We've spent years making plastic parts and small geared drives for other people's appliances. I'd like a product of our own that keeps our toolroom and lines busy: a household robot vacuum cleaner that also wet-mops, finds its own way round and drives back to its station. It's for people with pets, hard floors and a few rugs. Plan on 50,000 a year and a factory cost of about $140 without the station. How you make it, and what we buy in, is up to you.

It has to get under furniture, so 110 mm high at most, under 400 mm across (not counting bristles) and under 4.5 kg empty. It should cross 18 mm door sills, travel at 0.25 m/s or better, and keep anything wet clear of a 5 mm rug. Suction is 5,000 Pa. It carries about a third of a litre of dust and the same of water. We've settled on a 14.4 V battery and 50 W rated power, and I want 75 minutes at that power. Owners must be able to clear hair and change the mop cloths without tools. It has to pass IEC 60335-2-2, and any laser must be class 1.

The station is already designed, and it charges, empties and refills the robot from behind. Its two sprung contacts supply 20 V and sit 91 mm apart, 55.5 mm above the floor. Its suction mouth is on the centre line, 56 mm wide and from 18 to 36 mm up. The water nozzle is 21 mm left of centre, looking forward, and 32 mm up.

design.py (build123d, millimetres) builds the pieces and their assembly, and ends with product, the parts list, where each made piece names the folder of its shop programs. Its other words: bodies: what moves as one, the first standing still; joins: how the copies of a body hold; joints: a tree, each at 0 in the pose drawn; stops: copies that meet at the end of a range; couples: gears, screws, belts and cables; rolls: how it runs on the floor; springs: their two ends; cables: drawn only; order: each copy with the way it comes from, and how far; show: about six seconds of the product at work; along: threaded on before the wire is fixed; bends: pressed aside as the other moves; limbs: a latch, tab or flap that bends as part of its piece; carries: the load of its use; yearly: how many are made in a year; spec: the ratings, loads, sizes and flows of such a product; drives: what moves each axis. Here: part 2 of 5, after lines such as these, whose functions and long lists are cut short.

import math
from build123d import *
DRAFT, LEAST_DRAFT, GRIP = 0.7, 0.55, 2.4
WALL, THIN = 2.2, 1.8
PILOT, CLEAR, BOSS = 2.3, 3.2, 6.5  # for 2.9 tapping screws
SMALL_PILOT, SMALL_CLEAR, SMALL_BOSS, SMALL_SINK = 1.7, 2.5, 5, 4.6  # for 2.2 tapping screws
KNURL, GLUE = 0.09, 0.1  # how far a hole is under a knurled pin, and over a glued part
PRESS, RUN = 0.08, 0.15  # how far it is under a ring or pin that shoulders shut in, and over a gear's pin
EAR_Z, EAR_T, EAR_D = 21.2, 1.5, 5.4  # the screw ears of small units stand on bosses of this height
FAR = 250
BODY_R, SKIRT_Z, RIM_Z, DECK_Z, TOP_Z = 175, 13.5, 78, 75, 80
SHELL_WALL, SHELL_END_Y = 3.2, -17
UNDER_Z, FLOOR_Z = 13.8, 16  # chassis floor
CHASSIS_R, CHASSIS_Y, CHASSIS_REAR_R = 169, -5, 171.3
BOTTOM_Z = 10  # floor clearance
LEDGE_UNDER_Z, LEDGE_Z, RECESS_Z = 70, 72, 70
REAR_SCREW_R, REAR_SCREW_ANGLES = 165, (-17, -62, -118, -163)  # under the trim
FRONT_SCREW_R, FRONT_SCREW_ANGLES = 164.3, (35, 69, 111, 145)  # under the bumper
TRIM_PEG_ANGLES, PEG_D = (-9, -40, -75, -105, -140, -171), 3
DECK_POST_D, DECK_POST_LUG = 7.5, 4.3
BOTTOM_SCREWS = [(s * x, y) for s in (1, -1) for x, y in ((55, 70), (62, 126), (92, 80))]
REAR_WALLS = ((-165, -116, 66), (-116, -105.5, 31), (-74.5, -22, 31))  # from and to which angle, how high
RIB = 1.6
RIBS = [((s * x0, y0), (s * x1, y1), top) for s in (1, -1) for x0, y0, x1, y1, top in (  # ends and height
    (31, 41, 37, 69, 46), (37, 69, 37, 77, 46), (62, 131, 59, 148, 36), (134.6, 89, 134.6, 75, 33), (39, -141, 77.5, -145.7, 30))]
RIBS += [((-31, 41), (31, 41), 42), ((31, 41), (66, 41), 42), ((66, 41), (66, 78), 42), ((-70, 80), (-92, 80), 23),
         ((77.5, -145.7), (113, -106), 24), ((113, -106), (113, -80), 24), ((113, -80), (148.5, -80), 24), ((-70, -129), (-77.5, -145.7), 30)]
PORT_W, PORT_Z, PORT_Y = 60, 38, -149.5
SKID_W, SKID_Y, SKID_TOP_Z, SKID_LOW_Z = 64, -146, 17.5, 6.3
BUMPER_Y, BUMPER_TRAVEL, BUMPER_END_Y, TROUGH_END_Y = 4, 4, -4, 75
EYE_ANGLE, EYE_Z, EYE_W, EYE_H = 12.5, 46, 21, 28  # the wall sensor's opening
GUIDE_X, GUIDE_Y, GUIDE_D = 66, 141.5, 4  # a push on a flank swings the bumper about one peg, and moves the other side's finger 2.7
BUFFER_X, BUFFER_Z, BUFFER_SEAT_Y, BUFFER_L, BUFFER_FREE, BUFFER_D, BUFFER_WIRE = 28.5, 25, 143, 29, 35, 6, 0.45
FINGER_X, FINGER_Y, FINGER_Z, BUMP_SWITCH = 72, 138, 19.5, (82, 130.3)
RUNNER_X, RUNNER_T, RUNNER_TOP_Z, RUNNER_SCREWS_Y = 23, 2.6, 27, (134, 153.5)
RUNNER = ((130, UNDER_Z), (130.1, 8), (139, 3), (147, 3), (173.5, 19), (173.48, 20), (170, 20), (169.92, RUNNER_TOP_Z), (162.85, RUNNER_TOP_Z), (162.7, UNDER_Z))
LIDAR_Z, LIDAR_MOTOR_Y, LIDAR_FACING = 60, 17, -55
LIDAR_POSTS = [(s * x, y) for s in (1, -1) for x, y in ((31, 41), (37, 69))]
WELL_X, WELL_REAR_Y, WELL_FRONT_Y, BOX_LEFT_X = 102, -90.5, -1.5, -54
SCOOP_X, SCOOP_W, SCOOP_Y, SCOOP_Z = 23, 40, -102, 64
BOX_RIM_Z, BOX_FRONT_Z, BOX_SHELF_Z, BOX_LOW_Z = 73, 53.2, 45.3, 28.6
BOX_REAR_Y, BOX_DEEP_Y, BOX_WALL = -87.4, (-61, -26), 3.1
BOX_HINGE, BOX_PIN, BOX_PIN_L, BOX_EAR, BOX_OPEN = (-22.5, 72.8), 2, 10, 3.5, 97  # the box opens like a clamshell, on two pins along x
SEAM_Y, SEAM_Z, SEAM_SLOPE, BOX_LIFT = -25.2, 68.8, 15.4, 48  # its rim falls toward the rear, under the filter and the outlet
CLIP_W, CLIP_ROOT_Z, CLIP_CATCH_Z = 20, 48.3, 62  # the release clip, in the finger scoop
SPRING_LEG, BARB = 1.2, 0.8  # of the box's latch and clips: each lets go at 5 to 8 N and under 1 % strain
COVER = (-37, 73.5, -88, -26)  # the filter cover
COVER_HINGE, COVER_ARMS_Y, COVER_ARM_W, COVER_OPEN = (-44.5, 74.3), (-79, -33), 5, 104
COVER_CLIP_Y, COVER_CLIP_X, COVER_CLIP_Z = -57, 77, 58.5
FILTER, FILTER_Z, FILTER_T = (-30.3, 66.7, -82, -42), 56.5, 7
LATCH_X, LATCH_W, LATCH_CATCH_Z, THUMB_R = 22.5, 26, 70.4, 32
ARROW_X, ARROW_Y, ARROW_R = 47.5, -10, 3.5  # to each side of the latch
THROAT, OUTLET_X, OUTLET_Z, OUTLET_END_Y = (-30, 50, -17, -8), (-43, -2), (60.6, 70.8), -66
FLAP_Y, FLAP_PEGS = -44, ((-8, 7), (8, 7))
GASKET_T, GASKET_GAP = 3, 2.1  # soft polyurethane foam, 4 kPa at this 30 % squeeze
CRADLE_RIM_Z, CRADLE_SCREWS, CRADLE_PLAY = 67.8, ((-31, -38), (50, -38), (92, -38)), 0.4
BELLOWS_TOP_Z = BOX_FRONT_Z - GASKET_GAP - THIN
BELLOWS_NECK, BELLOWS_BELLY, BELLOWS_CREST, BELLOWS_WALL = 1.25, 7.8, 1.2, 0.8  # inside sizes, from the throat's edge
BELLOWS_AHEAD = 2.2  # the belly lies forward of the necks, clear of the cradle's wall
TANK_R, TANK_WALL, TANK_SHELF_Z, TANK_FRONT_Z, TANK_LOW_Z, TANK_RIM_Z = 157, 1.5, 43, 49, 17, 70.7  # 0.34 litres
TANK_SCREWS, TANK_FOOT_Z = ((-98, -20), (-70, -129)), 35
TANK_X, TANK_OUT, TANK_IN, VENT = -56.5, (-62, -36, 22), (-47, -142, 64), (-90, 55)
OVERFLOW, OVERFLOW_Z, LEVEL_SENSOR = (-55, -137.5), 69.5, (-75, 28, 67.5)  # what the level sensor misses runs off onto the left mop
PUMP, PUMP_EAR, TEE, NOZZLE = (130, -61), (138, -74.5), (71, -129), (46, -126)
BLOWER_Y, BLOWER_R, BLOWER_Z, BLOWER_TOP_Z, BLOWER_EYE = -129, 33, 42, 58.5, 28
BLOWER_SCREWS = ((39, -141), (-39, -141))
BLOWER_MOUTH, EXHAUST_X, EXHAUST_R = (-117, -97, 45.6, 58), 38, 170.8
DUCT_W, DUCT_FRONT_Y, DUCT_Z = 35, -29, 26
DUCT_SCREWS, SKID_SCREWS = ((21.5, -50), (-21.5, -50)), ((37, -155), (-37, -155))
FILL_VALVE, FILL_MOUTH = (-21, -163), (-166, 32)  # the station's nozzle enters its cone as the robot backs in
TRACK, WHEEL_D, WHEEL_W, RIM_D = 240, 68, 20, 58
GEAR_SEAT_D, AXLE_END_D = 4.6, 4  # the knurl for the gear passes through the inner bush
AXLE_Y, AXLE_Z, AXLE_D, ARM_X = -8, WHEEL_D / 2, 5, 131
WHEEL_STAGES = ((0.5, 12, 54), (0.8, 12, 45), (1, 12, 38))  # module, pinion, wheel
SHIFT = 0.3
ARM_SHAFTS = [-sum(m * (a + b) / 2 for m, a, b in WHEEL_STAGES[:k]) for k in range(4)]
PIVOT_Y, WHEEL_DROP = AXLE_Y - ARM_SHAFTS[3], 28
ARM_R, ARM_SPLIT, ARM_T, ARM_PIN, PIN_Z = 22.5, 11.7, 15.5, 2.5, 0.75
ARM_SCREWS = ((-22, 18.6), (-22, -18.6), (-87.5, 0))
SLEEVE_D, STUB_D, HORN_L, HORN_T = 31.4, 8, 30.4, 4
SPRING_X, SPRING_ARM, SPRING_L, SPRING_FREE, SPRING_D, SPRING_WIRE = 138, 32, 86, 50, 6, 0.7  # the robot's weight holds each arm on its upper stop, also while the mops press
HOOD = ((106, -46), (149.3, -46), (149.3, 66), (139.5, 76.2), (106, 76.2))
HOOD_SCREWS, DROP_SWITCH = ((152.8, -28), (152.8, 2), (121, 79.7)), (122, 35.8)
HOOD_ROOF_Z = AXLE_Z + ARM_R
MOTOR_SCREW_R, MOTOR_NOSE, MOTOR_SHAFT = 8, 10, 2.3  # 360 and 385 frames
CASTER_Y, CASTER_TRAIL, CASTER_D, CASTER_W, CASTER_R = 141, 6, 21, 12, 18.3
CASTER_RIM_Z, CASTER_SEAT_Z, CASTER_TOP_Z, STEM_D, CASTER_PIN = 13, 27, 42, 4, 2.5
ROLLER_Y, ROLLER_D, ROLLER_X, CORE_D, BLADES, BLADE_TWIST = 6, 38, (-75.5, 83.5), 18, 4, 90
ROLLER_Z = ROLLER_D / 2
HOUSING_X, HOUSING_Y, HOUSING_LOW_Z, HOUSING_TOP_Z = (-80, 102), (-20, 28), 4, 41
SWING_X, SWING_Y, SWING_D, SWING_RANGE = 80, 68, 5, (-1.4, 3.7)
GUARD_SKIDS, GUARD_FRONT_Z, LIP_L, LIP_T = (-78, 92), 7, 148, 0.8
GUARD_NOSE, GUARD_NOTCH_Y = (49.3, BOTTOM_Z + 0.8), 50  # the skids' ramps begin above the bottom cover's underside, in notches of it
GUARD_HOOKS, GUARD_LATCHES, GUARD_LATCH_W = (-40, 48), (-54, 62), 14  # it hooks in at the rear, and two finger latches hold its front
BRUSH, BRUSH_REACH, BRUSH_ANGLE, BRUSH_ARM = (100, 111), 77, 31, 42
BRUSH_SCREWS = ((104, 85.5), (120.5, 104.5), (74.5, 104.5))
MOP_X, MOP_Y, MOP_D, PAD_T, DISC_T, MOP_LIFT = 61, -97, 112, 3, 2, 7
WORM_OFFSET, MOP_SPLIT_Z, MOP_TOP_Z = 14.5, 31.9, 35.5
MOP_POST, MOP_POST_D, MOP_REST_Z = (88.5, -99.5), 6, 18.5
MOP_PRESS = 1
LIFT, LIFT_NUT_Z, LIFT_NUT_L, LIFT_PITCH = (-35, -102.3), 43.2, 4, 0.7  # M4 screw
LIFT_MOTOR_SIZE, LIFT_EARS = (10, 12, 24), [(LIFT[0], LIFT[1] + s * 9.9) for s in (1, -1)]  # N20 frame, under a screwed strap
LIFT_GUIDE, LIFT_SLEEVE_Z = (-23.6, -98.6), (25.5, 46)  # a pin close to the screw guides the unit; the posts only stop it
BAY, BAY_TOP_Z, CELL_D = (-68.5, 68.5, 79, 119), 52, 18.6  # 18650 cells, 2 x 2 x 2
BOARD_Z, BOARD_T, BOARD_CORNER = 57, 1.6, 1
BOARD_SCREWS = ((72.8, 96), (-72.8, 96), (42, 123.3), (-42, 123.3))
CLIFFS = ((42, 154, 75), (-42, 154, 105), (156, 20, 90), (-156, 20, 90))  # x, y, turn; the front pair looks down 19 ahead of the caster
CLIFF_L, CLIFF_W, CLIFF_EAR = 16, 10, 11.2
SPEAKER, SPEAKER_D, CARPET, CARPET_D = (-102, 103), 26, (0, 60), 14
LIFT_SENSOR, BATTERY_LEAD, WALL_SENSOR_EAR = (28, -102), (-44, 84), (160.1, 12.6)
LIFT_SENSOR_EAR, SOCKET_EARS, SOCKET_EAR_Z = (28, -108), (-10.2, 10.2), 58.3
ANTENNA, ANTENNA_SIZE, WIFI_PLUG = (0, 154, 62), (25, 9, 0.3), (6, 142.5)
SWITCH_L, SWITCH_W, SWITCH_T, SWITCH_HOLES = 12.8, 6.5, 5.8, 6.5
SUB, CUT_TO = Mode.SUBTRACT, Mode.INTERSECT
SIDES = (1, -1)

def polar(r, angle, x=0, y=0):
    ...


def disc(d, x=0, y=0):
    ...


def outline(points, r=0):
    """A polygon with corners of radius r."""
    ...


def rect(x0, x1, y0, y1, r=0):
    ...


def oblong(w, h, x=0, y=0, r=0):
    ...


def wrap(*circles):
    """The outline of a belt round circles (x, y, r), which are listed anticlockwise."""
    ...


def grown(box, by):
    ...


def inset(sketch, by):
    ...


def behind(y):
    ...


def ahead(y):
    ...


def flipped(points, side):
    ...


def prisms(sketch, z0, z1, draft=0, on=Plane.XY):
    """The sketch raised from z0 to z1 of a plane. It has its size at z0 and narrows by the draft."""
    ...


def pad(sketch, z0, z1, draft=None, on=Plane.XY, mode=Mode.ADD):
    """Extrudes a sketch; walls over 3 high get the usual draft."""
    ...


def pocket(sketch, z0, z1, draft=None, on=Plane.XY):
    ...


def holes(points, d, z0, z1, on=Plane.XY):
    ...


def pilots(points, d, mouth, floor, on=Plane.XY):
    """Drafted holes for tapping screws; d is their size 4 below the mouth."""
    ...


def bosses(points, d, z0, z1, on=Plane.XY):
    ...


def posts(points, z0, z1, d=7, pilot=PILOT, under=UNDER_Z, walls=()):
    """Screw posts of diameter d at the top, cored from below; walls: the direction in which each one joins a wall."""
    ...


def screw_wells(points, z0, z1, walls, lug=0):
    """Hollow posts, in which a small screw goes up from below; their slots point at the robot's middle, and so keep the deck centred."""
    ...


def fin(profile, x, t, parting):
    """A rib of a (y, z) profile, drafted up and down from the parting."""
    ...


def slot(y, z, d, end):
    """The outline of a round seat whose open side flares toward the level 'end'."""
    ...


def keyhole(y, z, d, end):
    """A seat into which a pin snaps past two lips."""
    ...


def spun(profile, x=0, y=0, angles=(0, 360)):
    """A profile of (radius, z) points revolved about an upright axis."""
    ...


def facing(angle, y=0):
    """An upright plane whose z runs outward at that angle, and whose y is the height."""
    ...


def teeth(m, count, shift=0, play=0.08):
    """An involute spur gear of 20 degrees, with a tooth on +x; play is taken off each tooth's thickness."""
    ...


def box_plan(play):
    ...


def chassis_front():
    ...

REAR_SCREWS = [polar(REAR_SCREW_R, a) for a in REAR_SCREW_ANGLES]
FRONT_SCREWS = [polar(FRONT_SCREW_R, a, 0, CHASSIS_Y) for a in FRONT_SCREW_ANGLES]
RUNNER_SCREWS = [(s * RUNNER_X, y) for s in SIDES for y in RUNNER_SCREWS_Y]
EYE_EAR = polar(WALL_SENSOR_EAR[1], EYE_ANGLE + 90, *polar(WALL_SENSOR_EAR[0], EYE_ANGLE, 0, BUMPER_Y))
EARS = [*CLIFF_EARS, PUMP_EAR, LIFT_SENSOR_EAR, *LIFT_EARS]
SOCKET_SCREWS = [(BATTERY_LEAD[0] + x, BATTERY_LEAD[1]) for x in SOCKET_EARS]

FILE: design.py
# ======== Dust box, tank and air path
def stepped(by, z0, lift=0, front_lift=None, rear=BOX_REAR_Y + 0.3):
    """The dust box's stepped form, grown by 'by' from the deck's opening; it hangs from z0, with its floors raised by 'lift'."""
    x0, x1, _, y1 = box_plan(-by)
    y0, lean = rear - 0.6 - by, math.tan(math.radians(DRAFT))
    levels = (z0, BOX_FRONT_Z + (lift if front_lift is None else front_lift), BOX_SHELF_Z + lift, BOX_LOW_Z + lift)
    a, b, c = ((BOX_RIM_Z - z) * lean for z in levels[:3])
    deep = BOX_DEEP_Y[1] + by
    plans = (rect(x0 + a, x1 - a, y0 + a, y1 - a, 3 + by), rect(x0 + b, x1 - b, y0 + b, deep, 3 + by), rect(x0 + c, x1 - c, BOX_DEEP_Y[0] - by, deep + b - c, 3 + by))
    return [prisms(plan, top, floor, DRAFT)[0] for plan, top, floor in zip(plans, levels, levels[1:])]


def seam(lift=0):
    """The sloping plane of the box's rim; its y runs up the slope."""
    return Plane((0, SEAM_Y, SEAM_Z), x_dir=(1, 0, 0), z_dir=(0, *polar(1, 90 + SEAM_SLOPE))).offset(lift)


def over_seam(lift=0):
    return prisms(oblong(2 * FAR, 2 * FAR), 0, 100, 0, seam(lift))[0]


def latch_niche(by=0):
    return rect(LATCH_X - LATCH_W / 2 - 0.5 - by, LATCH_X + LATCH_W / 2 + 0.5 + by, WELL_FRONT_Y - 4.6 - by, WELL_FRONT_Y + 2)


def niche_form():
    return prisms(latch_niche(1.5) & behind(WELL_FRONT_Y - 0.55), BOX_FRONT_Z + THIN, BOX_RIM_Z, -LEAST_DRAFT)


def make_dust_box():
    floor = BOX_FRONT_Z + THIN
    with BuildPart() as box:
        add(stepped(-0.3, SEAM_Z))
        add(stepped(-0.3 - THIN, SEAM_Z, THIN), mode=SUB)
        add(over_seam(), mode=SUB)
        # throat with a weir behind it, notch for the latch's niche, and emptying hole
        pad(rect(*grown(THROAT, THIN), 3) & behind(THROAT[3] - 2), floor, floor + 2.5)
        pocket(rect(*THROAT, 1.5), BOX_FRONT_Z, floor + 2.5)
        pocket(latch_niche(1.5 + GLUE), floor, SEAM_Z, -DRAFT)
        pocket(oblong(22, 12, 0, FLAP_Y - 2, 2), BOX_LOW_Z, BOX_LOW_Z + THIN)
        bosses([(x, FLAP_Y + y) for x, y in FLAP_PEGS], PEG_D, BOX_LOW_Z, BOX_LOW_Z - 2.2)
    return box.part


def make_box_top():
    """The strip across the box's front, with the latch's niche and the ears of the hinge."""
    x0, x1, _, y1 = box_plan(0.3)
    (y, z), r = BOX_HINGE, DECK_Z - BOX_HINGE[1]
    edge = y + r + 0.3
    plan, inner = rect(x0, x1, -FAR, y1, 2.7), rect(*grown(box_plan(0.3), -THIN - 0.15), 0.9)
    with BuildPart() as top:
        pad(plan & ahead(edge), SEAM_Z, DECK_Z, LEAST_DRAFT)
        # a ledge for the seal, and a lip inside the box
        pad(inner & ahead(SEAM_Y - 3.4), SEAM_Z, SEAM_Z - 2.4)
        pocket(inset(inner, 1.2) & ahead(edge + THIN), SEAM_Z - 2.4, BOX_RIM_Z, 1)
        add(over_seam() & prisms(behind(SEAM_Y), 60, DECK_Z)[0], mode=SUB)
        ear = outline([(y - r - 0.05, SEAM_Z), (edge + 1, SEAM_Z), (edge + 1, DECK_Z), (y, DECK_Z), (y, z), (y - r, z)]) + disc(2 * r, y, z)
        for a, b in ((x0 + 0.06, x0 + BOX_EAR), (x1 - BOX_EAR, x1 - 0.06)):
            add(prisms(ear, a, b, 0, Plane.YZ)[0] & prisms(rect(a, b, -FAR, FAR), SEAM_Z, TOP_Z, LEAST_DRAFT)[0])
        holes([BOX_HINGE], BOX_PIN - KNURL, x0, x1, Plane.YZ)
        # the niche, a sunk place for the thumb, and two shallow fields with a sunk arrow in each
        add(niche_form())
        pad(oblong(LATCH_W + 4.6, 12, LATCH_X, y1 - 8.2), BOX_RIM_Z, 68.4)
        pocket(latch_niche(), BOX_FRONT_Z + THIN, DECK_Z, -LEAST_DRAFT)
        pocket(oblong(LATCH_W + 1.6, 14, LATCH_X, WELL_FRONT_Y - 5.7), DECK_Z, 70)
        pocket([rect(-50, 2, -17, -5.5, 1), rect(43, 98, -17, -5.5, 1)], DECK_Z, DECK_Z - 0.4)
        pocket([outline(polar(ARROW_R, a, LATCH_X + s * ARROW_X, ARROW_Y) for a in (90, 210, 330)) for s in SIDES], DECK_Z, DECK_Z - 0.8)
    return top.part


def make_box_seal():
    x0, x1 = box_plan(0.4)[:2]
    length = (SEAM_Y - BOX_REAR_Y) / math.cos(math.radians(SEAM_SLOPE))
    with BuildPart() as seal:
        pad(rect(x0, x1, -length, -0.3, 2.7) - rect(x0 + 3.1, x1 - 3.1, 3.1 - length, -3.4, 0.5), 0, GASKET_T)
    return seal.part


def make_flap():
    with BuildPart() as flap:
        pad(oblong(26, 22, 0, 0.7, 2), 0, 1)
        holes(FLAP_PEGS, PEG_D - 0.3, 0, 1)
    return flap.part


def make_flap_keeper():
    with BuildPart() as keeper:
        pad(oblong(24, 6, 0, FLAP_PEGS[0][1] + 0.4, 1), 0, 1.2)
        holes(FLAP_PEGS, PEG_D, 0, 1.2)
    return keeper.part


def cover_arms(by=0):
    return [rect(COVER_HINGE[0] - 2.1 - by, COVER[0] + 1.5 + by, y - COVER_ARM_W / 2 - by, y + COVER_ARM_W / 2 + by) for y in COVER_ARMS_Y]


def clip_room():
    """The box's release clip bends back into this"""
    return oblong(CLIP_W + 2, 4.4, SCOOP_X, WELL_REAR_Y)


def clip_notch(front):
    return rect(SCOOP_X - CLIP_W / 2 - 1, SCOOP_X + CLIP_W / 2 + 1, -FAR, front)


def finger_dish(by=0):
    return oblong(34 + 2 * by, 25 + 2 * by, COVER[1] + 3, COVER_CLIP_Y, 10 + by) & rect(COVER[1] - 2.5 - by, FAR, -FAR, FAR)


def outlet_core():
    return prisms(rect(*OUTLET_X, *OUTLET_Z), -BOX_REAR_Y, -OUTLET_END_Y, DRAFT, facing(-90))[0]


def filter_well():
    return prisms(rect(*grown(FILTER, GASKET_GAP + 0.2), 3), DECK_Z, FILTER_Z, DRAFT)[0]


def lid_pin_holes():
    return [prisms(disc(BOX_PIN + 0.25, *BOX_HINGE), end, end + s * (BOX_PIN_L + 0.5), 0.25, Plane.YZ)[0] for end, s in zip(box_plan(0.3), SIDES)]


def make_box_lid():
    x0, x1, y0, _ = box_plan(0.3)
    (y, z), r, seat = BOX_HINGE, DECK_Z - BOX_HINGE[1], FILTER_Z - 1.5
    front = SEAM_Y - 0.2
    walls, clip = rect(x0, x1, BOX_REAR_Y, front, 2.7), oblong(6.4, CLIP_W + 1, COVER_CLIP_X + 0.8, COVER_CLIP_Y, 0.5)
    with BuildPart() as lid:
        # walls down to the seal, the filter's well and the clean air's way out
        pad(walls, BOX_RIM_Z, 50)
        pocket(rect(x0 + BOX_WALL, x1 - BOX_WALL, BOX_REAR_Y + BOX_WALL, front - BOX_WALL, 0.6), 50, BOX_RIM_Z, LEAST_DRAFT)
        add(over_seam(GASKET_GAP), mode=CUT_TO)
        pad(rect(x0, x1, y0, FAR, 2.7) & behind(front), BOX_RIM_Z, DECK_Z)
        pad(rect(*grown(FILTER, GASKET_GAP + 2.2), 4) & ahead(BOX_REAR_Y + BOX_WALL - 0.6), BOX_RIM_Z, seat)
        pad(rect(OUTLET_X[0] - 2, OUTLET_X[1], BOX_REAR_Y + 1, OUTLET_END_Y + 2), BOX_RIM_Z, OUTLET_Z[0] - THIN)
        pad([rect(x0 + 1, COVER[0] + 4, ya - 8, ya + 6.5) for ya in COVER_ARMS_Y], BOX_RIM_Z, OUTLET_Z[1] - 0.1)
        pad(finger_dish(1.6), BOX_RIM_Z, 70)
        pad(inset(clip, -1.6), 70, COVER_CLIP_Z - 1.6)
        pad(disc(2 * r, y, z) + rect(front - 1, y, z - 1, DECK_Z), x0 + BOX_EAR + 0.2, x1 - BOX_EAR - 0.2, 0, Plane.YZ)  # the hinge's barrel
        add(filter_well(), mode=SUB)
        pocket(rect(*grown(FILTER, -1.5), 2), seat, FILTER_Z)
        add([outlet_core(), *lid_pin_holes()], mode=SUB)
        # the release clip's notch and ledge, the cover's hinge, and the dish and pocket of its clip
        pocket(clip_notch(BOX_REAR_Y + 1.3), DECK_Z, CLIP_CATCH_Z, LEAST_DRAFT)
        pocket(cover_arms(0.25), DECK_Z, COVER_HINGE[1] - 2.3)
        for ya in COVER_ARMS_Y:
            ends = ya - BOX_PIN_L / 2 - 0.1, ya + BOX_PIN_L / 2 + 0.1
            pad([oblong(4.6, 3.2, COVER_HINGE[0], ya + s * (COVER_ARM_W / 2 + 1.85)) for s in SIDES], DECK_Z, DECK_Z + 1.4)
            pocket(keyhole(*COVER_HINGE, BOX_PIN, DECK_Z + 1.4), -ends[1], -ends[0], 0, Plane.XZ)
        pocket(finger_dish(), DECK_Z, 71.6)
        pocket(clip, 71.6, COVER_CLIP_Z)
        pocket(rect(-50.5, -41, -71, -41, 1), DECK_Z, DECK_Z - 0.4)
    return lid.part


def make_filter_cover():
    (x, z), top = COVER_HINGE, DECK_Z + 1.5
    arm = disc(4.2, x, z) + outline([(x, z - 2.1), (x + 2.5, z - 2.1), (COVER[0] + 1, DECK_Z), (COVER[0] + 1, z + 2.1), (x, z + 2.1)])
    with BuildPart() as cover:
        pad(rect(*COVER, 7), DECK_Z, top, 5)
        for y in COVER_ARMS_Y:
            pad(arm, -y - COVER_ARM_W / 2, -y + COVER_ARM_W / 2, 0, Plane.XZ)
        holes([COVER_HINGE], BOX_PIN + 0.2, 0, FAR, Plane.XZ)
        # the lip for its seal, posts that hold the filter down, and the tongue under the clip
        pad(rect(*FILTER, 2) - rect(*grown(FILTER, -1.2), 0.8), DECK_Z, DECK_Z - GASKET_T)
        pad([oblong(1.5, 6, px, py) for px in (FILTER[0] + 0.9, FILTER[1] - 0.9) for py in (FILTER[2] + 18, FILTER[3] - 6)], DECK_Z, FILTER_Z + FILTER_T)
        tongue = [(COVER[1] - 2, DECK_Z), (COVER[1] - 2, 72.8), (COVER_CLIP_X - 1.6, 72.8), (COVER_CLIP_X - 0.2, 73.9), (COVER_CLIP_X - 0.2, 74.4), (COVER[1], 74.4), (COVER[1], DECK_Z)]
        pad(outline(tongue), -COVER_CLIP_Y - 8, -COVER_CLIP_Y + 8, 0, Plane.XZ)
    return cover.part


def make_filter():
    x0, x1, y0, y1 = grown(FILTER, -2)
    folds = 20
    crests = [(x0 + (x1 - x0) * k / (2 * folds), FILTER_Z + 0.5 + (FILTER_T - 2.5) * (k % 2)) for k in range(2 * folds + 1)]
    with BuildPart() as pack:
        pad(rect(*FILTER, 2) - rect(x0, x1, y0, y1), FILTER_Z, FILTER_Z + FILTER_T, 0)
        pad(outline(crests + [(x, z + 1.5) for x, z in crests[::-1]]), -y1, -y0, 0, Plane.XZ)
        pad(oblong(1.6, y1 - y0 + 2, (x0 + x1) / 2, (y0 + y1) / 2), FILTER_Z + 1, FILTER_Z + FILTER_T, 0)
        pad(oblong(1.6, 20, (x0 + x1) / 2, (y0 + y1) / 2), FILTER_Z + FILTER_T, DECK_Z - 1, 0)  # the tab that it is pulled out by
    return pack.part


def make_filter_gasket():  # one seals the filter in its well, one the cover
    with BuildPart() as gasket:
        pad(rect(*grown(FILTER, GASKET_T), 2 + GASKET_T) - rect(*FILTER, 2), 0, GASKET_T)
    return gasket.part


def leaf(profile, width):
    """A spring leaf that is parted in the middle of its width."""
    with BuildPart() as spring:
        for end in (width / 2, -width / 2):
            pad(outline(profile), 0, end, LEAST_DRAFT)
    return spring.part


def make_box_latch():
    """An upright leaf with a barb and a thumb bar, welded by its foot; x is forward and y up."""
    y, low, catch = WELL_FRONT_Y - 0.6, BOX_FRONT_Z + THIN, LATCH_CATCH_Z
    back, tip, top = y - SPRING_LEG, WELL_FRONT_Y + BARB, DECK_Z + 0.8
    profile = [(y - 4, low), (y, low), (y, catch - 3.4), (tip, catch - 0.5), (tip, catch), (y, catch), (y, top - 1.6), (y + 2.4, top - 1.4), (y + 2.4, top), (y - 4.4, top),
               (y - 4.4, top - 1.4), (back, top - 2), (back, low + 1.9), (back - 0.4, low + 1.5), (y - 4, low + 1.4)]
    face = rect(low, top, -LATCH_W / 2, LATCH_W / 2)
    with BuildPart() as latch:
        pad(outline(profile), -LATCH_W, LATCH_W, 0)
        add(prisms(face, y, y + 3, LEAST_DRAFT, Plane.YZ)[0] + prisms(face, y, y - 5, LEAST_DRAFT, Plane.YZ)[0], mode=CUT_TO)
        pocket(disc(2 * THUMB_R, y + 0.2 + THUMB_R, 0), -top - 1, 2 - top, 0, Plane.XZ)  # the bar is hollowed for the thumb
    return latch.part


def make_box_clip():
    """It stands on the box's rear wall and hooks over the lid's ledge; x is forward and y up."""
    wall, back, catch = BOX_REAR_Y + 0.3, WELL_REAR_Y + 0.4, CLIP_CATCH_Z
    face, tip = back + SPRING_LEG, BOX_REAR_Y + 0.15 + BARB
    return leaf([(back, BOX_SHELF_Z), (wall + 0.04, BOX_SHELF_Z), (wall, CLIP_ROOT_Z), (face, CLIP_ROOT_Z), (face, catch), (tip, catch), (tip, catch + 0.5), (face, catch + 4), (face, 70), (back, 70)], CLIP_W)


def make_cover_clip():
    """Its tab lies in the finger dish, and is pushed to the right; x is right and y up."""
    x, low, top = COVER_CLIP_X, COVER_CLIP_Z, DECK_Z + 1.5
    back, tip = x + SPRING_LEG, x - 0.2 - BARB
    return leaf([(x - 2.2, low), (x + 3.8, low), (x + 3.8, low + 1.5), (back, low + 1.5), (back, top - 1.5), (x + 9, top - 1.5), (x + 9, top), (x + 0.2, top), (tip, 74.9), (tip, 74.4), (x, 74.4),
                 (x, low + 1.5), (x - 2.2, low + 1.5)], CLIP_W)

def cradle_form(wall):
    return stepped(0.1 + wall, CRADLE_RIM_Z, -CRADLE_PLAY - wall, -GASKET_GAP - wall, WELL_REAR_Y + 0.6)


def make_cradle():
    low = BOX_LOW_Z - CRADLE_PLAY - THIN
    with BuildPart() as cradle:
        add(cradle_form(THIN))
        add(cradle_form(0), mode=SUB)
        pocket(rect(OUTLET_X[0] - 5, SCOOP_X + SCOOP_W / 2 + 3, WELL_REAR_Y - 4, WELL_REAR_Y + 2), CRADLE_RIM_Z, BLOWER_TOP_Z - 1)
        pocket(clip_room(), BLOWER_TOP_Z - 1, CLIP_ROOT_Z + 1)
        pocket(oblong(LATCH_W + 3, 8, LATCH_X, WELL_FRONT_Y), CRADLE_RIM_Z, 63)
        pad(rect(*grown(THROAT, 1.2), 2.7), BELLOWS_TOP_Z, BELLOWS_TOP_Z - 1)
        pocket(rect(*THROAT, 1.5), 40, BOX_FRONT_Z, 0)
        pocket(oblong(DUCT_W + 1, 31, 0, FLAP_Y, 2), 20, 32, 0)
        bosses([(x, -44) for x in (-42, 80)], 6, low + THIN, BOX_LOW_Z)  # the box stands on these
        bosses(CRADLE_SCREWS, BOSS, low, FLOOR_Z)
        pilots(CRADLE_SCREWS, PILOT, FLOOR_Z, low)
    return cradle.part


def fold(wall=0):
    """One fold round the throat, between the roller's housing and the cradle: its inside, grown by a wall."""
    low, high = HOUSING_TOP_Z, BELLOWS_TOP_Z
    neck, belly, middle = BELLOWS_NECK + wall, BELLOWS_BELLY + wall, (low + high) / 2
    flank = 0.75 * wall
    cuff, crest = 1 - flank, BELLOWS_CREST / 2 + flank
    rows = ((neck, low), (neck, low + cuff), (belly, middle - crest), (belly, middle + crest), (neck, high - cuff), (neck, high))
    return Solid.make_loft([(Pos(0, BELLOWS_AHEAD if by == belly else 0, z) * rect(*grown(THROAT, by), 1.5 + by)).outer_wire() for by, z in rows], ruled=True)


def make_bellows():  # Shore 30 A, so that the head's weight works the fold; both necks are cemented on
    with BuildPart() as bellows:
        add(fold(BELLOWS_WALL))
        add(fold(), mode=SUB)
    return bellows.part


def make_throat_gasket():
    with BuildPart() as gasket:
        pad(rect(*grown(THROAT, 3.5), 3) - rect(*THROAT, 1.5), 0, GASKET_T)
    return gasket.part


def make_flap_gasket():
    with BuildPart() as gasket:
        pad(oblong(DUCT_W, 30, 0, 0, 2) - oblong(DUCT_W - 6.4, 23.6, 0, 0, 1), 0, GASKET_T)
    return gasket.part


def tank_plan(by=0):
    x, y = TANK_X, WELL_FRONT_Y - 0.5
    plan = outline([(-105.4, -47), (-FAR, -47), (-FAR, -FAR), (TANK_IN[0], -FAR), (TANK_IN[0], -135), (-34, -135), (-34, -122), (TANK_IN[0] - 1, -110), (TANK_IN[0] - 1, -93), (x, -93), (x, y), (-75, y), (-75, 66), (-82.5, 66),
                    (-82.5, 86), (-91, 86), (-91, 117), (-108, 102), (-123.5, 82), (-105.4, 82)]) & disc(2 * TANK_R)
    return Face(plan.face().outer_wire().offset_2d(-by)) if by else plan


def tank_form(by):
    """The tank's body, shrunk by 'by': a shallow nose, a shelf over the mop unit, and a sump between the drives."""
    whole = prisms(tank_plan(by), TANK_RIM_Z, TANK_LOW_Z + by, DRAFT)[0]
    over_mop = outline([(0, -20), (TANK_OUT[0], -20), (TANK_OUT[0], -62), (-114, -62), (-114, -93), (-98, -104), (-84, -120), (-84, -FAR), (0, -FAR)])
    cuts = prisms([inset(over_mop, -by) if by else over_mop, ahead(-26.5 - by)], TANK_LOW_Z - 1, TANK_SHELF_Z + by, DRAFT) + prisms(ahead(-24 - by), TANK_SHELF_Z, TANK_FRONT_Z + by, DRAFT)
    return whole.cut(*cuts)


def make_tank():
    with BuildPart() as tank:
        add(tank_form(0))
        add(tank_form(TANK_WALL), mode=SUB)
        for screw, floor in zip(TANK_SCREWS, (TANK_FRONT_Z, TANK_SHELF_Z)):
            bosses([screw], BOSS, floor, TANK_FOOT_Z)
        pad(disc(5.4, *OVERFLOW), OVERFLOW_Z, TANK_SHELF_Z, -LEAST_DRAFT)  # the overflow's stand pipe
        pocket(disc(3.1, *OVERFLOW), TANK_SHELF_Z, OVERFLOW_Z, LEAST_DRAFT)
        for screw, floor in zip(TANK_SCREWS, (TANK_FRONT_Z - 1, TANK_SHELF_Z)):
            pilots([screw], PILOT, TANK_FOOT_Z, floor)
        for x, y, z in (TANK_OUT, TANK_IN):  # spigots for hose of 2 mm bore
            pad(disc(3.4, y, z), x - 1.2, x + 5, 2, Plane.YZ)
            holes([(y, z)], 1.4, x - 4, x + 5, Plane.YZ)
    return tank.part


def make_tank_top():
    top = TANK_RIM_Z + THIN
    face = (-WELL_X + 0.3, BOX_LEFT_X, WELL_REAR_Y + 0.3, WELL_FRONT_Y - 0.3)
    with BuildPart() as lid:
        pad(tank_plan() + rect(*face), TANK_RIM_Z, top, 1)
        pad(rect(*grown(face, -0.05), 1.3), top, DECK_Z, 1)
        pocket(rect(face[0] + THIN, TANK_X - 3.2, face[2] + THIN, face[3] - 3.4), TANK_RIM_Z, DECK_Z - THIN, 2)
        pad(tank_plan(TANK_WALL + 0.1) - tank_plan(TANK_WALL + 1.3), TANK_RIM_Z, TANK_RIM_Z - 1.5, 2)  # welding lip
        holes([VENT], 1.2, TANK_RIM_Z, top)  # under a membrane that lets air through and no water
    return lid.part


def intake_plan():
    face = BOX_REAR_Y - 1.5
    scroll = wrap((0, BLOWER_Y, BLOWER_EYE / 2 + 5), (OUTLET_X[1] - 14, -99, 15), (OUTLET_X[0] + 8.4, -99, 11.5))
    return scroll + rect(OUTLET_X[0] - 3.2, OUTLET_X[1] + 2.5, -99, face) & behind(face)


def make_intake_duct():
    top = LEDGE_UNDER_Z + 1.2
    with BuildPart() as duct:
        pad(intake_plan(), top, BLOWER_TOP_Z)
        pocket(inset(intake_plan(), THIN), top, BLOWER_TOP_Z + 2)
        pocket(rect(*OUTLET_X, BOX_REAR_Y - 6, BOX_REAR_Y), top, BLOWER_TOP_Z + 2)
        holes([(0, BLOWER_Y)], BLOWER_EYE + 3.4, BLOWER_TOP_Z, top)
    return duct.part


def make_intake_cover():
    with BuildPart() as cover:
        pad(intake_plan(), LEDGE_UNDER_Z + 1.2, LEDGE_UNDER_Z + 2.6)
        pad(inset(intake_plan(), THIN + 0.1) - inset(intake_plan(), THIN + 1.2) - ahead(-97), LEDGE_UNDER_Z + 1.2, LEDGE_UNDER_Z)
    return cover.part


def make_outlet_gasket():
    half, high = (OUTLET_X[1] - OUTLET_X[0]) / 2, OUTLET_Z[1] - OUTLET_Z[0]
    with BuildPart() as gasket:
        pad(rect(-half - 2.5, half + 2.5, -2.5, high + 1.9, 0.8) - rect(-half, half, 0, high - 0.1, 0.8), 0, 2.1, 0)
    return gasket.part


def funnel(wall):
    y0, y1, z0, z1 = BLOWER_MOUTH
    rows = [(EXHAUST_X, y0, y1, z0, z1), (46, y0 - 0.1, y1 + 0.1, z0 - 0.1, z1 + 0.1), (102, -135, y1 + 0.8, z0 - 0.7, z1 + 0.7), (113, -141, y1 + 2, 34, z1 + 0.9), (175, -172, -62, 33, z1 + 1.6)]
    return Solid.make_loft([(Plane.YZ.offset(x) * rect(*grown(box, wall))).outer_wire() for x, *box in rows], ruled=True)


def make_exhaust_duct():
    with BuildPart() as duct:
        add(funnel(1.6))
        add(funnel(0), mode=SUB)
        pad(disc(2 * EXHAUST_R), 0, TOP_Z, 0, mode=CUT_TO)
    return duct.part


def duct_plan():
    half, mouth = DUCT_W / 2, PORT_W / 2
    return outline([(half, DUCT_FRONT_Y), (half, -135), (mouth, PORT_Y), (mouth, -190), (-mouth, -190), (-mouth, PORT_Y), (-half, -135), (-half, DUCT_FRONT_Y)])


def duct_room():
    port = rect(2.1 - PORT_W / 2, PORT_W / 2 - 2.1, -185, PORT_Y - 2)
    return prisms(inset(duct_plan(), 2), FLOOR_Z, DUCT_Z - 2, DRAFT) + prisms(port, DUCT_Z - 2, PORT_Z - 2, DRAFT) + prisms(rect(-50, 50, -190, SKID_Y + 0.2), FLOOR_Z, SKID_TOP_Z)


def make_emptying_duct():
    half, mouth = DUCT_W / 2, PORT_W / 2
    with BuildPart() as duct:
        pad(duct_plan(), FLOOR_Z, DUCT_Z)
        pad(rect(-mouth + 0.12, mouth - 0.12, -189, PORT_Y), DUCT_Z, PORT_Z)
        pad(oblong(DUCT_W - 0.6, 29.4, 0, FLAP_Y, 2), DUCT_Z, BOX_LOW_Z - GASKET_GAP)
        bosses(DUCT_SCREWS, BOSS, FLOOR_Z, FLOOR_Z + 8.5)
        pad([disc(BOSS, x, y) + oblong(8, 2, math.copysign(mouth + 2.5, x), y) for x, y in SKID_SCREWS], FLOOR_Z, DUCT_Z)
        pad([oblong(4, 2, math.copysign(half + 0.5, x), y) for x, y in DUCT_SCREWS], FLOOR_Z, FLOOR_Z + 8)
        add(duct_room(), mode=SUB)
        pad(disc(2 * BODY_R - 0.4), FLOOR_Z, PORT_Z, mode=CUT_TO)
        pocket(oblong(DUCT_W - 6.4, 23.6, 0, FLAP_Y, 1), 20, 30, 0)
        pilots(DUCT_SCREWS + SKID_SCREWS, PILOT, FLOOR_Z, DUCT_Z)
        holes([FILL_VALVE], 5 + GLUE, DUCT_Z, PORT_Z)
    return duct.part


def make_blower():
    r, eye = BLOWER_R, BLOWER_EYE / 2
    y0, y1, z0, z1 = BLOWER_MOUTH
    with BuildPart() as scroll:
        add(spun([(0, 31), (17, 31), (18, BLOWER_Z), (r - 3, BLOWER_Z), (r, BLOWER_Z + 3), (r, BLOWER_TOP_Z - 2), (r - 2, BLOWER_TOP_Z), (eye + 1.5, BLOWER_TOP_Z), (eye + 1.5, BLOWER_TOP_Z + 2), (0, BLOWER_TOP_Z + 2)], 0, BLOWER_Y))
        pad(rect(*BLOWER_MOUTH), 5, 44, 0, Plane.YZ)
        pad([wrap((x, y, 4), (0, BLOWER_Y, 8)) for x, y in BLOWER_SCREWS], BLOWER_Z, BLOWER_Z + 2)
        pad(oblong(30, 24, 0, BLOWER_Y, 2), 31, 30)  # driver board
        add(spun([(0, 34), (1.53, 34), (1.53, BLOWER_Z + 2), (r - 2, BLOWER_Z + 2), (r - 2, BLOWER_TOP_Z - 1.5), (eye, BLOWER_TOP_Z - 1.5), (eye, 70), (0, 70)], 0, BLOWER_Y), mode=SUB)
        pocket(rect(y0 + 1.5, y1 - 1.5, z0 + 1.2, z1 - 1.2), 8, 44, 0, Plane.YZ)
        holes(BLOWER_SCREWS, CLEAR, BLOWER_Z, BLOWER_Z + 2)
    return scroll.part


def make_impeller():
    low, r = BLOWER_Z + 3, BLOWER_R - 8
    with BuildPart() as impeller:
        add(spun([(0, 34.2), (1.5, 34.2), (1.5, low), (r, low), (r, low + 1), (6, low + 2), (2, low + 7), (0, low + 7)]))
        pad([Rot(0, 0, a) * outline([(10, 0), (17, 4), (21, 11), (20.2, 11.4), (16.4, 4.7), (9.6, 0.8)]) for a in range(0, 360, 40)], low + 0.5, low + 10, 0)
        pad(disc(2 * r) - disc(BLOWER_EYE), low + 10, low + 11)
    return impeller.part


def both(points):
    return flipped(points, 1) + flipped(points, -1)


def cliff_plan(x, y, turn, by=0):
    return Pos(x, y) * Rot(0, 0, turn) * oblong(CLIFF_L + 2 * by, CLIFF_W + 2 * by, r=2 + by)


def switch_pegs(x, y):
    return [(x + s * SWITCH_HOLES / 2, y - 1.5) for s in SIDES]


def hood_plan(side=1, by=0):
    return inset(outline(flipped(HOOD, side)), by) if by else outline(flipped(HOOD, side), 1)


def swing_seats():
    """They open downward; the bottom cover shuts them."""
    seat = slot(SWING_Y, ROLLER_Z, SWING_D + 0.3, UNDER_Z)
    return [prisms(seat, s * (SWING_X - 7), s * SWING_X, 0, Plane.YZ)[0] & prisms(oblong(12.2, 20, s * SWING_X, SWING_Y), UNDER_Z, 25, DRAFT)[0] for s in SIDES]


def make_chassis():
    f, r = FLOOR_Z, CHASSIS_R
    with BuildPart() as chassis:
        pad((chassis_front() & ahead(-20)) + (disc(2 * CHASSIS_REAR_R) & behind(SHELL_END_Y - 0.5)) + [cliff_plan(*c, 1.8) for c in CLIFFS[:2]], UNDER_Z, f)
        # wall behind the bumper, with slots for its springs and fingers and for the sensors
        add(spun([(r - 2.7, f), (r - 0.1, f), (r - 0.65, LEDGE_UNDER_Z), (r - 2.15, LEDGE_UNDER_Z)], 0, CHASSIS_Y) & prisms(ahead(-36), f, LEDGE_UNDER_Z, DRAFT)[0])
        pocket([oblong(9.5, 20, s * x, 155) for s in SIDES for x in (BUFFER_X, FINGER_X)] + [oblong(9.5, 20, s * FINGER_X, 148) for s in SIDES], LEDGE_UNDER_Z, f)
        pocket([rect(s * 30, s * 52, 150, 170) for s in SIDES], LEDGE_UNDER_Z, f)
        pocket(Pos(0, BUMPER_Y) * Rot(0, 0, EYE_ANGLE) * rect(160, 175, -10.3, 10.3), LEDGE_UNDER_Z, EYE_Z - 11)
        # wall inside the rear shell, low at the exhaust and the docking parts, and ribs
        for a0, a1, top in REAR_WALLS:
            rim = spun([(CHASSIS_REAR_R - 3.2, f), (CHASSIS_REAR_R - 0.4, f), (CHASSIS_REAR_R - 0.4 - (top - f) / 100, top), (CHASSIS_REAR_R - 3.2 + (top - f) / 100, top)], angles=(a0 - 5, a1 + 5))
            add(rim & prisms(outline([(0, 0), polar(2 * FAR, a0), polar(2 * FAR, a1)]), f, top, DRAFT)[0])
        for *ends, top in RIBS:
            pad(wrap(*[(*p, RIB / 2) for p in ends]), top, f, -LEAST_DRAFT)
        # wheel wells with their saddles
        for s in SIDES:
            pad(hood_plan(s), AXLE_Z, f, -LEAST_DRAFT)
            pocket(hood_plan(s, 2), AXLE_Z, UNDER_Z, LEAST_DRAFT)
            holes([(PIVOT_Y, AXLE_Z)], SLEEVE_D + 0.5, s * 100, s * 112, Plane.YZ)
            holes([(PIVOT_Y, AXLE_Z)], STUB_D + 0.4, s * 144, s * 152, Plane.YZ)
        # battery bay and caster pocket
        pad(rect(*grown(BAY, WALL + 0.5), 4), f, BAY_TOP_Z + WALL)
        bosses([(0, CASTER_Y)], 2 * CASTER_R + 6.6, f, CASTER_SEAT_Z + WALL)
        bosses([(0, CASTER_Y)], STEM_D + 5, CASTER_SEAT_Z + WALL, CASTER_TOP_Z)
        pocket(rect(*grown(BAY, 0.5), 2), UNDER_Z, BAY_TOP_Z)
        pocket(disc(2 * CASTER_R + 2, 0, CASTER_Y), UNDER_Z, CASTER_SEAT_Z)
        holes([(0, CASTER_Y)], STEM_D + 0.2, CASTER_SEAT_Z, CASTER_TOP_Z)
        bosses(SOCKET_SCREWS, SMALL_BOSS, BAY_TOP_Z + WALL, SOCKET_EAR_Z)
        pilots(SOCKET_SCREWS, SMALL_PILOT, SOCKET_EAR_Z, BAY_TOP_Z)
        pocket(oblong(14.3, 6.3, *BATTERY_LEAD), BAY_TOP_Z, BAY_TOP_Z + WALL)
        pad(oblong(ANTENNA_SIZE[0] + 2, RIB, 0, ANTENNA[1] + RIB / 2), 68, CASTER_SEAT_Z + 1, -LEAST_DRAFT)  # carries the antenna
        # posts
        screw_wells(REAR_SCREWS, f, LEDGE_UNDER_Z - WALL, REAR_SCREW_ANGLES, DECK_POST_LUG)
        screw_wells(FRONT_SCREWS, f, LEDGE_UNDER_Z, FRONT_SCREW_ANGLES)
        posts(both(HOOD_SCREWS), f, AXLE_Z, walls=(180, 180, 270, 0, 0, 270))
        posts(LIDAR_POSTS, f, LIDAR_Z - 2)
        posts(BOARD_SCREWS, f, BOARD_Z)
        posts(BLOWER_SCREWS, f, BLOWER_Z)
        bosses(both([MOP_POST]), MOP_POST_D + 4, f, MOP_REST_Z - MOP_PRESS)
        pad([disc(MOP_POST_D + 0.2, *p) for p in both([MOP_POST])], MOP_REST_Z - MOP_PRESS, MOP_SPLIT_Z + MOP_LIFT, LEAST_DRAFT)
        pilots(both([MOP_POST]), PILOT, MOP_SPLIT_Z + MOP_LIFT, MOP_SPLIT_Z - 3)
        pocket([disc(3, *p) for p in both([MOP_POST])], UNDER_Z, MOP_SPLIT_Z - 4.5)
        pocket([mop_plan(-0.8, s) for s in SIDES], f, f - 0.7)
        bosses([LIFT_GUIDE], AXLE_D + 4, f, LIFT_SLEEVE_Z[0] - MOP_PRESS - 0.5)
        holes([LIFT_GUIDE], AXLE_D - KNURL, f - 1, LIFT_SLEEVE_Z[0])
        bosses(BOTTOM_SCREWS, BOSS, f, f + 7)
        pilots(BOTTOM_SCREWS, PILOT, UNDER_Z, f + 7)
        pad([rect(s * (SWING_X - 8), s * (SWING_X - 0.3), SWING_Y - 4.9, SWING_Y + 4.9) for s in SIDES], f, ROLLER_Z + 4.8)  # saddles for the head's stubs
        add(swing_seats(), mode=SUB)
        bosses(TANK_SCREWS, 11.4, f, TANK_FOOT_Z)
        pocket([disc(7.6, *p) for p in TANK_SCREWS], UNDER_Z, TANK_FOOT_Z - 2)
        # seats for sensors, speaker, pump, lift motor, tee and switches
        seats = [cliff_plan(*c) for c in CLIFFS] + [disc(SPEAKER_D, *SPEAKER), disc(CARPET_D, *CARPET), oblong(36, 20, *PUMP, 2)]
        seats += [oblong(*LIFT_MOTOR_SIZE[:2], *LIFT), oblong(8, 6, *LIFT_SENSOR), oblong(6, 6, *TEE)]
        pad([inset(seat, -1.7) - inset(seat, -GLUE / 2) - mop_plan(-0.8, -1) for seat in seats], f, f + 3)
        pad([disc(SMALL_BOSS, *p) for p in EARS], EAR_Z, f, -DRAFT)
        pilots(EARS, SMALL_PILOT, EAR_Z, f - 0.8)
        posts([EYE_EAR], f, EYE_Z - 11, 6, SMALL_PILOT)
        pocket([cliff_plan(*c, -1.2) for c in CLIFFS] + [disc(CARPET_D - 3, *CARPET), disc(SPEAKER_D - 5, *SPEAKER)], UNDER_Z, f)
        pad([disc(2, *p) for p in both(switch_pegs(*BUMP_SWITCH))], f, f + 5, 0)
        for s in SIDES:  # seats of the bumper springs, each with a peg over a window
            pad(disc(BUFFER_D - 1.6, s * BUFFER_X, BUFFER_Z), BUFFER_SEAT_Y - 0.5, BUFFER_SEAT_Y + 3, 0, facing(90))
            pocket(oblong(BUFFER_D, 4, s * BUFFER_X, BUFFER_SEAT_Y + 2), UNDER_Z, f)
            pad(rect(s * BUFFER_X - 5.2, s * BUFFER_X + 5.2, BUFFER_SEAT_Y - 2.2, BUFFER_SEAT_Y + 7) - oblong(BUFFER_D + 1, 30, s * BUFFER_X, BUFFER_SEAT_Y + 15.08), f, BUFFER_Z + 3.5, LEAST_DRAFT)
        # drip nozzles over the mop discs
        pad([disc(3.4, *p) for p in [*both([NOZZLE]), OVERFLOW]], f, f + 5, 2)
        holes([*both([NOZZLE]), OVERFLOW], 1.4, UNDER_Z, f + 5)
        # openings
        x0, x1 = HOUSING_X
        y0, y1 = HOUSING_Y
        pocket(rect(x0 - 1, x1 + 0.5, y0 - 1.2, y1 + 1.2) + rect(x0 - 18.5, x0 + 4, y0 - 1.5, 62, 2) + rect(x0, -37.5, ROLLER_Y, 62, 2)
               + [rect(s * (SWING_X - 0.3), s * (SWING_X + 4.2), y1, SWING_Y + 5.5) for s in SIDES]
               + [rect(x - 8, x + 8, y0 - 8, y0) for x in GUARD_HOOKS] + [rect(x - 10.8, x + 10.8, y1, y1 + 10.8) for x in GUARD_LATCHES], UNDER_Z, f)
        pocket([rect(-SKID_W / 2 - 0.3, SKID_W / 2 + 0.3, -180, SKID_Y + 0.2), disc(14, *BRUSH), *[disc(25, s * MOP_X, MOP_Y) for s in SIDES]], UNDER_Z, f)
        pocket([rect(s * GUIDE_X - GUIDE_D / 2 - 0.3, s * GUIDE_X + GUIDE_D / 2 + 0.3, GUIDE_Y - GUIDE_D / 2 - BUMPER_TRAVEL - 0.6, GUIDE_Y + GUIDE_D / 2, 1.5) for s in SIDES], UNDER_Z, f)
        holes([*CRADLE_SCREWS, *DUCT_SCREWS, *SKID_SCREWS], CLEAR, UNDER_Z, f)
        holes(TANK_SCREWS, CLEAR, UNDER_Z, TANK_FOOT_Z)
        holes([*BRUSH_SCREWS, *RUNNER_SCREWS], SMALL_CLEAR, UNDER_Z, f)
    return chassis.part


def make_runner():
    screws = [(0, y) for y in RUNNER_SCREWS_Y]
    with BuildPart() as runner:
        fin(RUNNER, 0, RUNNER_T, UNDER_Z)
        bosses(screws, SMALL_BOSS, UNDER_Z, UNDER_Z - 5.4)
        pilots(screws, SMALL_PILOT, UNDER_Z, UNDER_Z - 4.8)
    return runner.part


def make_bottom_cover():
    left, right, notch = GUARD_SKIDS[0] + 2, GUARD_SKIDS[1] - 2, GUARD_NOTCH_Y
    plan = outline([(left, 39), (right, 39), (right, notch), (103, notch), (103, 79), (170, 79), (170, 144), (-170, 144), (-170, 79), (-103, 79), (-103, notch), (left, notch)]) & disc(314)
    plan = plan - rect(-55, 55, 129.5, FAR) - ahead(132.8) - disc(2 * CASTER_R + 3, 0, CASTER_Y) - disc(22, *BRUSH)
    with BuildPart() as cover:
        pad(plan, UNDER_Z, BOTTOM_Z)
        pocket(inset(plan, 1.6), UNDER_Z, BOTTOM_Z + THIN)
        bosses(BOTTOM_SCREWS, 9.5, BOTTOM_Z + THIN, UNDER_Z)
        pad(disc(CARPET_D, *CARPET), BOTTOM_Z + THIN, UNDER_Z)
        pad([oblong(2.6, SWING_D, s * (SWING_X - 3), SWING_Y) for s in SIDES], BOTTOM_Z + THIN, ROLLER_Z - SWING_D / 2 - 0.1)  # the head's stubs lie on these
        holes(BOTTOM_SCREWS, 6.2, BOTTOM_Z, UNDER_Z - 1.3)
        holes(BOTTOM_SCREWS, CLEAR, BOTTOM_Z, UNDER_Z)
        holes([CARPET], CARPET_D - 3, BOTTOM_Z, UNDER_Z)
        holes([SPEAKER] + [polar(6, a, *SPEAKER) for a in range(0, 360, 60)], 2.5, BOTTOM_Z, UNDER_Z)
    return cover.part


# ======== Wheel modules
def arm_plan(by=0):
    x2, x3 = ARM_SHAFTS[2:]
    return wrap((0, MOTOR_SCREW_R, 6 - by), (x2, 0, ARM_R - 1 - by), (x3, 0, ARM_R - by), (x2, 0, ARM_R - 1 - by), (0, -MOTOR_SCREW_R, 6 - by))


ARM_PINS, ARM_AXLE = [(x, 0) for x in ARM_SHAFTS[1:3]], [(ARM_SHAFTS[3], 0)]
ARM_MOTOR_SCREWS = [(0, s * MOTOR_SCREW_R) for s in SIDES]


EYE_LEVEL = SPRING_X - ARM_X


def spring_eye():
    return rect(0.25 - HORN_T / 2, 4.2, HORN_L - 4, SPRING_ARM + 3.4, 1.5)


def make_right_arm():
    collar = HOOD[0][0] + 2.4 - ARM_X
    with BuildPart() as arm:
        pad(arm_plan() + disc(SLEEVE_D + 2.6), 0, 2)
        pad(arm_plan(), 2, ARM_SPLIT)
        pocket(arm_plan(THIN), ARM_SPLIT, 2)
        pad([disc(SMALL_BOSS + 0.6, *p) for p in ARM_SCREWS] + [rect(-HORN_T / 2, HORN_T / 2, 13, HORN_L, 1)], 0, ARM_SPLIT, LEAST_DRAFT)
        pad(spring_eye(), EYE_LEVEL - 1.2, EYE_LEVEL + 1.2)
        pilots(ARM_SCREWS, SMALL_PILOT, ARM_SPLIT, 3)
        holes([(1.2, SPRING_ARM)], 2, 0, ARM_SPLIT)  # for the spring's hook
        # sleeve round the motor, on which the arm swings
        pad(disc(SLEEVE_D + 2.6), 0, collar, LEAST_DRAFT)
        pad(disc(SLEEVE_D), collar, collar - 3)
        pocket(disc(28.5), collar - 3, 0, LEAST_DRAFT)
        bosses(ARM_PINS, 6, 2, 2.4)
        bosses(ARM_AXLE, 11.6, 0, -2)
        holes(ARM_PINS, ARM_PIN - PRESS, PIN_Z, 3)
        holes(ARM_AXLE, 8 - PRESS, -2, 2)
        holes([(0, 0)], MOTOR_NOSE + 0.1, 0, 2)
        holes(ARM_MOTOR_SCREWS, 2.8, 0, 2)
    return arm.part


def make_left_arm():
    return mirror(make_right_arm(), Plane.XZ)

def make_arm_cover():
    roof, stub = ARM_T - 2, HOOD[1][0] - ARM_X
    with BuildPart() as cover:
        pad(arm_plan() + [disc(SMALL_SINK + 2.6, *p) for p in ARM_SCREWS], ARM_SPLIT, ARM_T)
        pocket(arm_plan(THIN) - [disc(SMALL_SINK + 2.2, *p) for p in ARM_SCREWS[:2]] - disc(5, *ARM_SCREWS[2]), ARM_SPLIT, roof)
        bosses(ARM_PINS, 6, roof, roof - 0.4)
        bosses(ARM_AXLE, 11.4, roof, 9)
        bosses([(0, 0)], STUB_D + 3, ARM_T, ARM_T + 0.5)
        bosses([(0, 0)], STUB_D, ARM_T + 0.5, stub)
        holes([(0, 0)], STUB_D - 3.6, roof, stub - 1.5)
        holes(ARM_PINS, ARM_PIN - 0.02, roof - 1, ARM_T - PIN_Z)
        holes(ARM_AXLE, 8 - PRESS, 9, 12.8)
        holes(ARM_AXLE, AXLE_END_D + 1.5, 12.8, roof + 0.3)
        holes(ARM_SCREWS, SMALL_SINK, ARM_T, roof - 0.2)
        holes(ARM_SCREWS, SMALL_CLEAR, ARM_SPLIT, ARM_T)
    return cover.part


def pinion(shaft):
    m, count, _ = WHEEL_STAGES[0]
    with BuildPart() as gear:
        pad(teeth(m, count, SHIFT), 0, 4, 0)
        holes([(0, 0)], shaft - KNURL, 0, 4)
    return gear.part


def make_pinion():
    return pinion(MOTOR_SHAFT)


def make_brush_pinion():
    return pinion(2)


def make_first_gear():
    (m1, _, wheel), (m2, pinion, _) = WHEEL_STAGES[:2]
    with BuildPart() as gear:
        pad(teeth(m1, wheel, -SHIFT), 2.6, 6.1, 0)
        pad(teeth(m2, pinion, SHIFT, 0.1), 6.1, 12.9, 0)
        pocket(disc(m1 * wheel - 5) - disc(8), 2.6, 3.9)
        holes([(0, 0)], ARM_PIN + RUN, 0, ARM_T)
    return gear.part


def make_second_gear():
    (m2, _, wheel), (m3, pinion, _) = WHEEL_STAGES[1:]
    with BuildPart() as gear:
        pad(teeth(m3, pinion, SHIFT, 0.1), 2.6, 9.2, 0)
        pad(teeth(m2, wheel, -SHIFT, 0.1), 9.2, 12.9, 0)
        pocket(disc(m2 * wheel - 7) - disc(8), 12.9, 11.4)
        holes([(0, 0)], ARM_PIN + RUN, 0, ARM_T)
    return gear.part


def make_output_gear():
    m, _, wheel = WHEEL_STAGES[2]
    with BuildPart() as gear:
        pad(teeth(m, wheel, -SHIFT, 0.1), 2.5, 8.5, 0)
        pocket(disc(m * wheel - 8) - disc(AXLE_D + 6), 8.5, 5)
        holes([(0, 0)], GEAR_SEAT_D - KNURL, 0, ARM_T)
    return gear.part


AXLE = [(0, -15.8), (3.7, -15.8), (4, -15.5), (4, -14), (AXLE_D / 2, -14), (AXLE_D / 2, 2.3), (GEAR_SEAT_D / 2, 2.5), (GEAR_SEAT_D / 2, 8.4), (AXLE_END_D / 2, 8.7),
        (AXLE_END_D / 2, 12.8), (AXLE_END_D / 2 - 0.4, 13.2), (0, 13.2)]


def make_axle():  # knurled under the wheel and the gear
    with BuildPart() as axle:
        add(spun(AXLE))
    return axle.part


def tyre_keys(r):
    return [Rot(0, 0, 22.5 + a) * rect(r - 0.6, r + 1.2, -0.9, 0.9) for a in range(0, 360, 45)]


def make_wheel():
    r, inner, outer = RIM_D / 2, -WHEEL_W - 1, -1
    with BuildPart() as wheel:
        add(spun([(AXLE_D / 2 - 0.04, -9.5), (AXLE_D / 2 + 0.02, -14), (5.2, -14), (5.3, -12), (r - 2, -12), (r - 1.85, inner), (r, inner), (r + 0.15, -11), (r, outer), (r - 1.85, outer), (r - 2, -10),
                  (8.1, -10), (8, -0.5), (6.4, -0.5), (6.3, -10), (5.2, -10), (5.1, -2.3), (AXLE_D / 2 + 0.02, -2.3), (AXLE_D / 2 - 0.04, -9.5 + GRIP)]))
        pad([Rot(0, 0, a) * rect(7.5, r - 1, -0.7, 0.7) for a in range(0, 360, 45)], -10, -4)
        for end in (inner, outer):
            pad(tyre_keys(r), -11, end, LEAST_DRAFT)
    return wheel.part


def make_tyre():
    r, inner, outer, lugs = (RIM_D - 1.4) / 2, -WHEEL_W - 1, -1, 24
    tread = lambda turn: (disc(WHEEL_D) - [Rot(0, 0, turn + 360 * (k + 0.5) / lugs) * rect(WHEEL_D / 2 - 2, WHEEL_D, -1.6, 1.6) for k in range(lugs)])
    with BuildPart() as tyre:
        pad(tread(0), -11, outer, 0)
        pad(tread(180 / lugs), -11, inner, 0)
        add(spun([(0, inner), (r, inner), (r + 0.15, -11), (r, outer), (0, outer)]), mode=SUB)  # stretched onto the rim
        pocket(tyre_keys(r), inner, outer, 0)
    return tyre.part


def make_right_hood():
    roof, inner = HOOD_ROOF_Z + WALL, HOOD[0][0]
    arch = lambda r, by, z: prisms(rect(inner + 0.4 + by, ARM_X + 2 - by, -60, 60), z, TOP_Z, DRAFT)[0] & prisms(disc(2 * r, AXLE_Y, AXLE_Z), 0, FAR, 0, Plane.YZ)[0]
    drop = math.radians(WHEEL_DROP)
    stop = PIVOT_Y - (roof - AXLE_Z) * math.tan(drop) - HORN_T / 2 / math.cos(drop)
    hook = PIVOT_Y - HORN_T / 2 - SPRING_L
    with BuildPart() as hood:
        pad(hood_plan(), AXLE_Z, roof, LEAST_DRAFT)
        add(arch(WHEEL_D / 2 + 3.4, 0, roof))
        pad([wrap((x, y, 3.8), (x - 4.5 * (y < 70), y - 4.5 * (y > 70), 3.9)) - hood_plan(1, 1) for x, y in HOOD_SCREWS], AXLE_Z, AXLE_Z + WALL)
        pad(rect(SPRING_X - 3.5, SPRING_X + 3.5, hook - 3.8, hook) + rect(SPRING_X - 4.2, SPRING_X - 2.2, hook - 9, hook - 1) + rect(SPRING_X + 2.2, SPRING_X + 4.2, hook - 9, hook - 1), roof, AXLE_Z + SPRING_ARM - 0.6, LEAST_DRAFT)
        bosses([(SPRING_X, hook - 1.9)], 3.6, roof, DECK_Z - WALL - 0.5)  # the deck keeps the spring's hook on this post
        pad([disc(2, *p) for p in switch_pegs(*DROP_SWITCH)], roof, roof + 5, 0)
        pocket(hood_plan(1, 2), AXLE_Z, HOOD_ROOF_Z, LEAST_DRAFT)
        add(arch(WHEEL_D / 2 + 1.5, 1.9, HOOD_ROOF_Z), mode=SUB)
        pocket(rect(ARM_X - 1, ARM_X + ARM_SPLIT + 1, stop, PIVOT_Y + 4.8), HOOD_ROOF_Z, roof)
        holes([(PIVOT_Y, AXLE_Z)], SLEEVE_D + 0.5, 100, 112, Plane.YZ)
        holes([(PIVOT_Y, AXLE_Z)], STUB_D + 0.4, 144, 152, Plane.YZ)
        holes(HOOD_SCREWS, CLEAR, AXLE_Z, AXLE_Z + WALL)
    return hood.part


def make_left_hood():
    return mirror(make_right_hood(), Plane.YZ)


def coil(d, wire, length):
    """The room that a coil spring takes, hooks included"""
    with BuildPart() as spring:
        pad(disc(d) - disc(d - 2 * wire), 0, length, 0)
    return spring.part


def make_wheel_spring():
    return coil(SPRING_D, SPRING_WIRE, SPRING_L)


def make_bumper_spring():
    return coil(BUFFER_D, BUFFER_WIRE, BUFFER_L)


# ======== Caster
def make_caster_fork():
    top, low = CASTER_SEAT_Z - 2.5, CASTER_RIM_Z
    with BuildPart() as fork:
        pad(disc(2 * CASTER_R), low, top)
        pocket(disc(2 * CASTER_R - 3), low, top - 2)
        pad([oblong(THIN, 40, s * (CASTER_W / 2 + 1.3), 0) & disc(2 * CASTER_R - 2) for s in SIDES], top - 2, 7, LEAST_DRAFT)
        pocket(outline([(-FAR, low), (-CASTER_TRAIL - 5, low), (-CASTER_TRAIL - 3, 6), (-CASTER_TRAIL + 3, 6), (-CASTER_TRAIL + 5, low), (FAR, low), (FAR, 0), (-FAR, 0)]), -20, 20, 0, Plane.YZ)
        bosses([(0, 0)], STEM_D + 5, top, CASTER_SEAT_Z)
        holes([(0, 0)], STEM_D - PRESS, top - 2, CASTER_SEAT_Z)
        holes([(-CASTER_TRAIL, CASTER_D / 2)], CASTER_PIN - KNURL, -20, 20, Plane.YZ)
        pocket(oblong(CASTER_W + 0.9, 10, 0, -CASTER_R), low, top - 6, LEAST_DRAFT)
    return fork.part


def make_caster_wheel():
    r, half = CASTER_D / 2, CASTER_W / 2
    with BuildPart() as wheel:
        quarter = [(1.35, half), (3, half), (3.1, 1.2), (r - 2.7, 1.2), (r - 2.6, half), (r - 1.2, half), (r - 0.2, half - 2.5)]
        add(spun(quarter + [(r, 0)] + [(a, -b) for a, b in quarter[::-1]]))
    return wheel.part
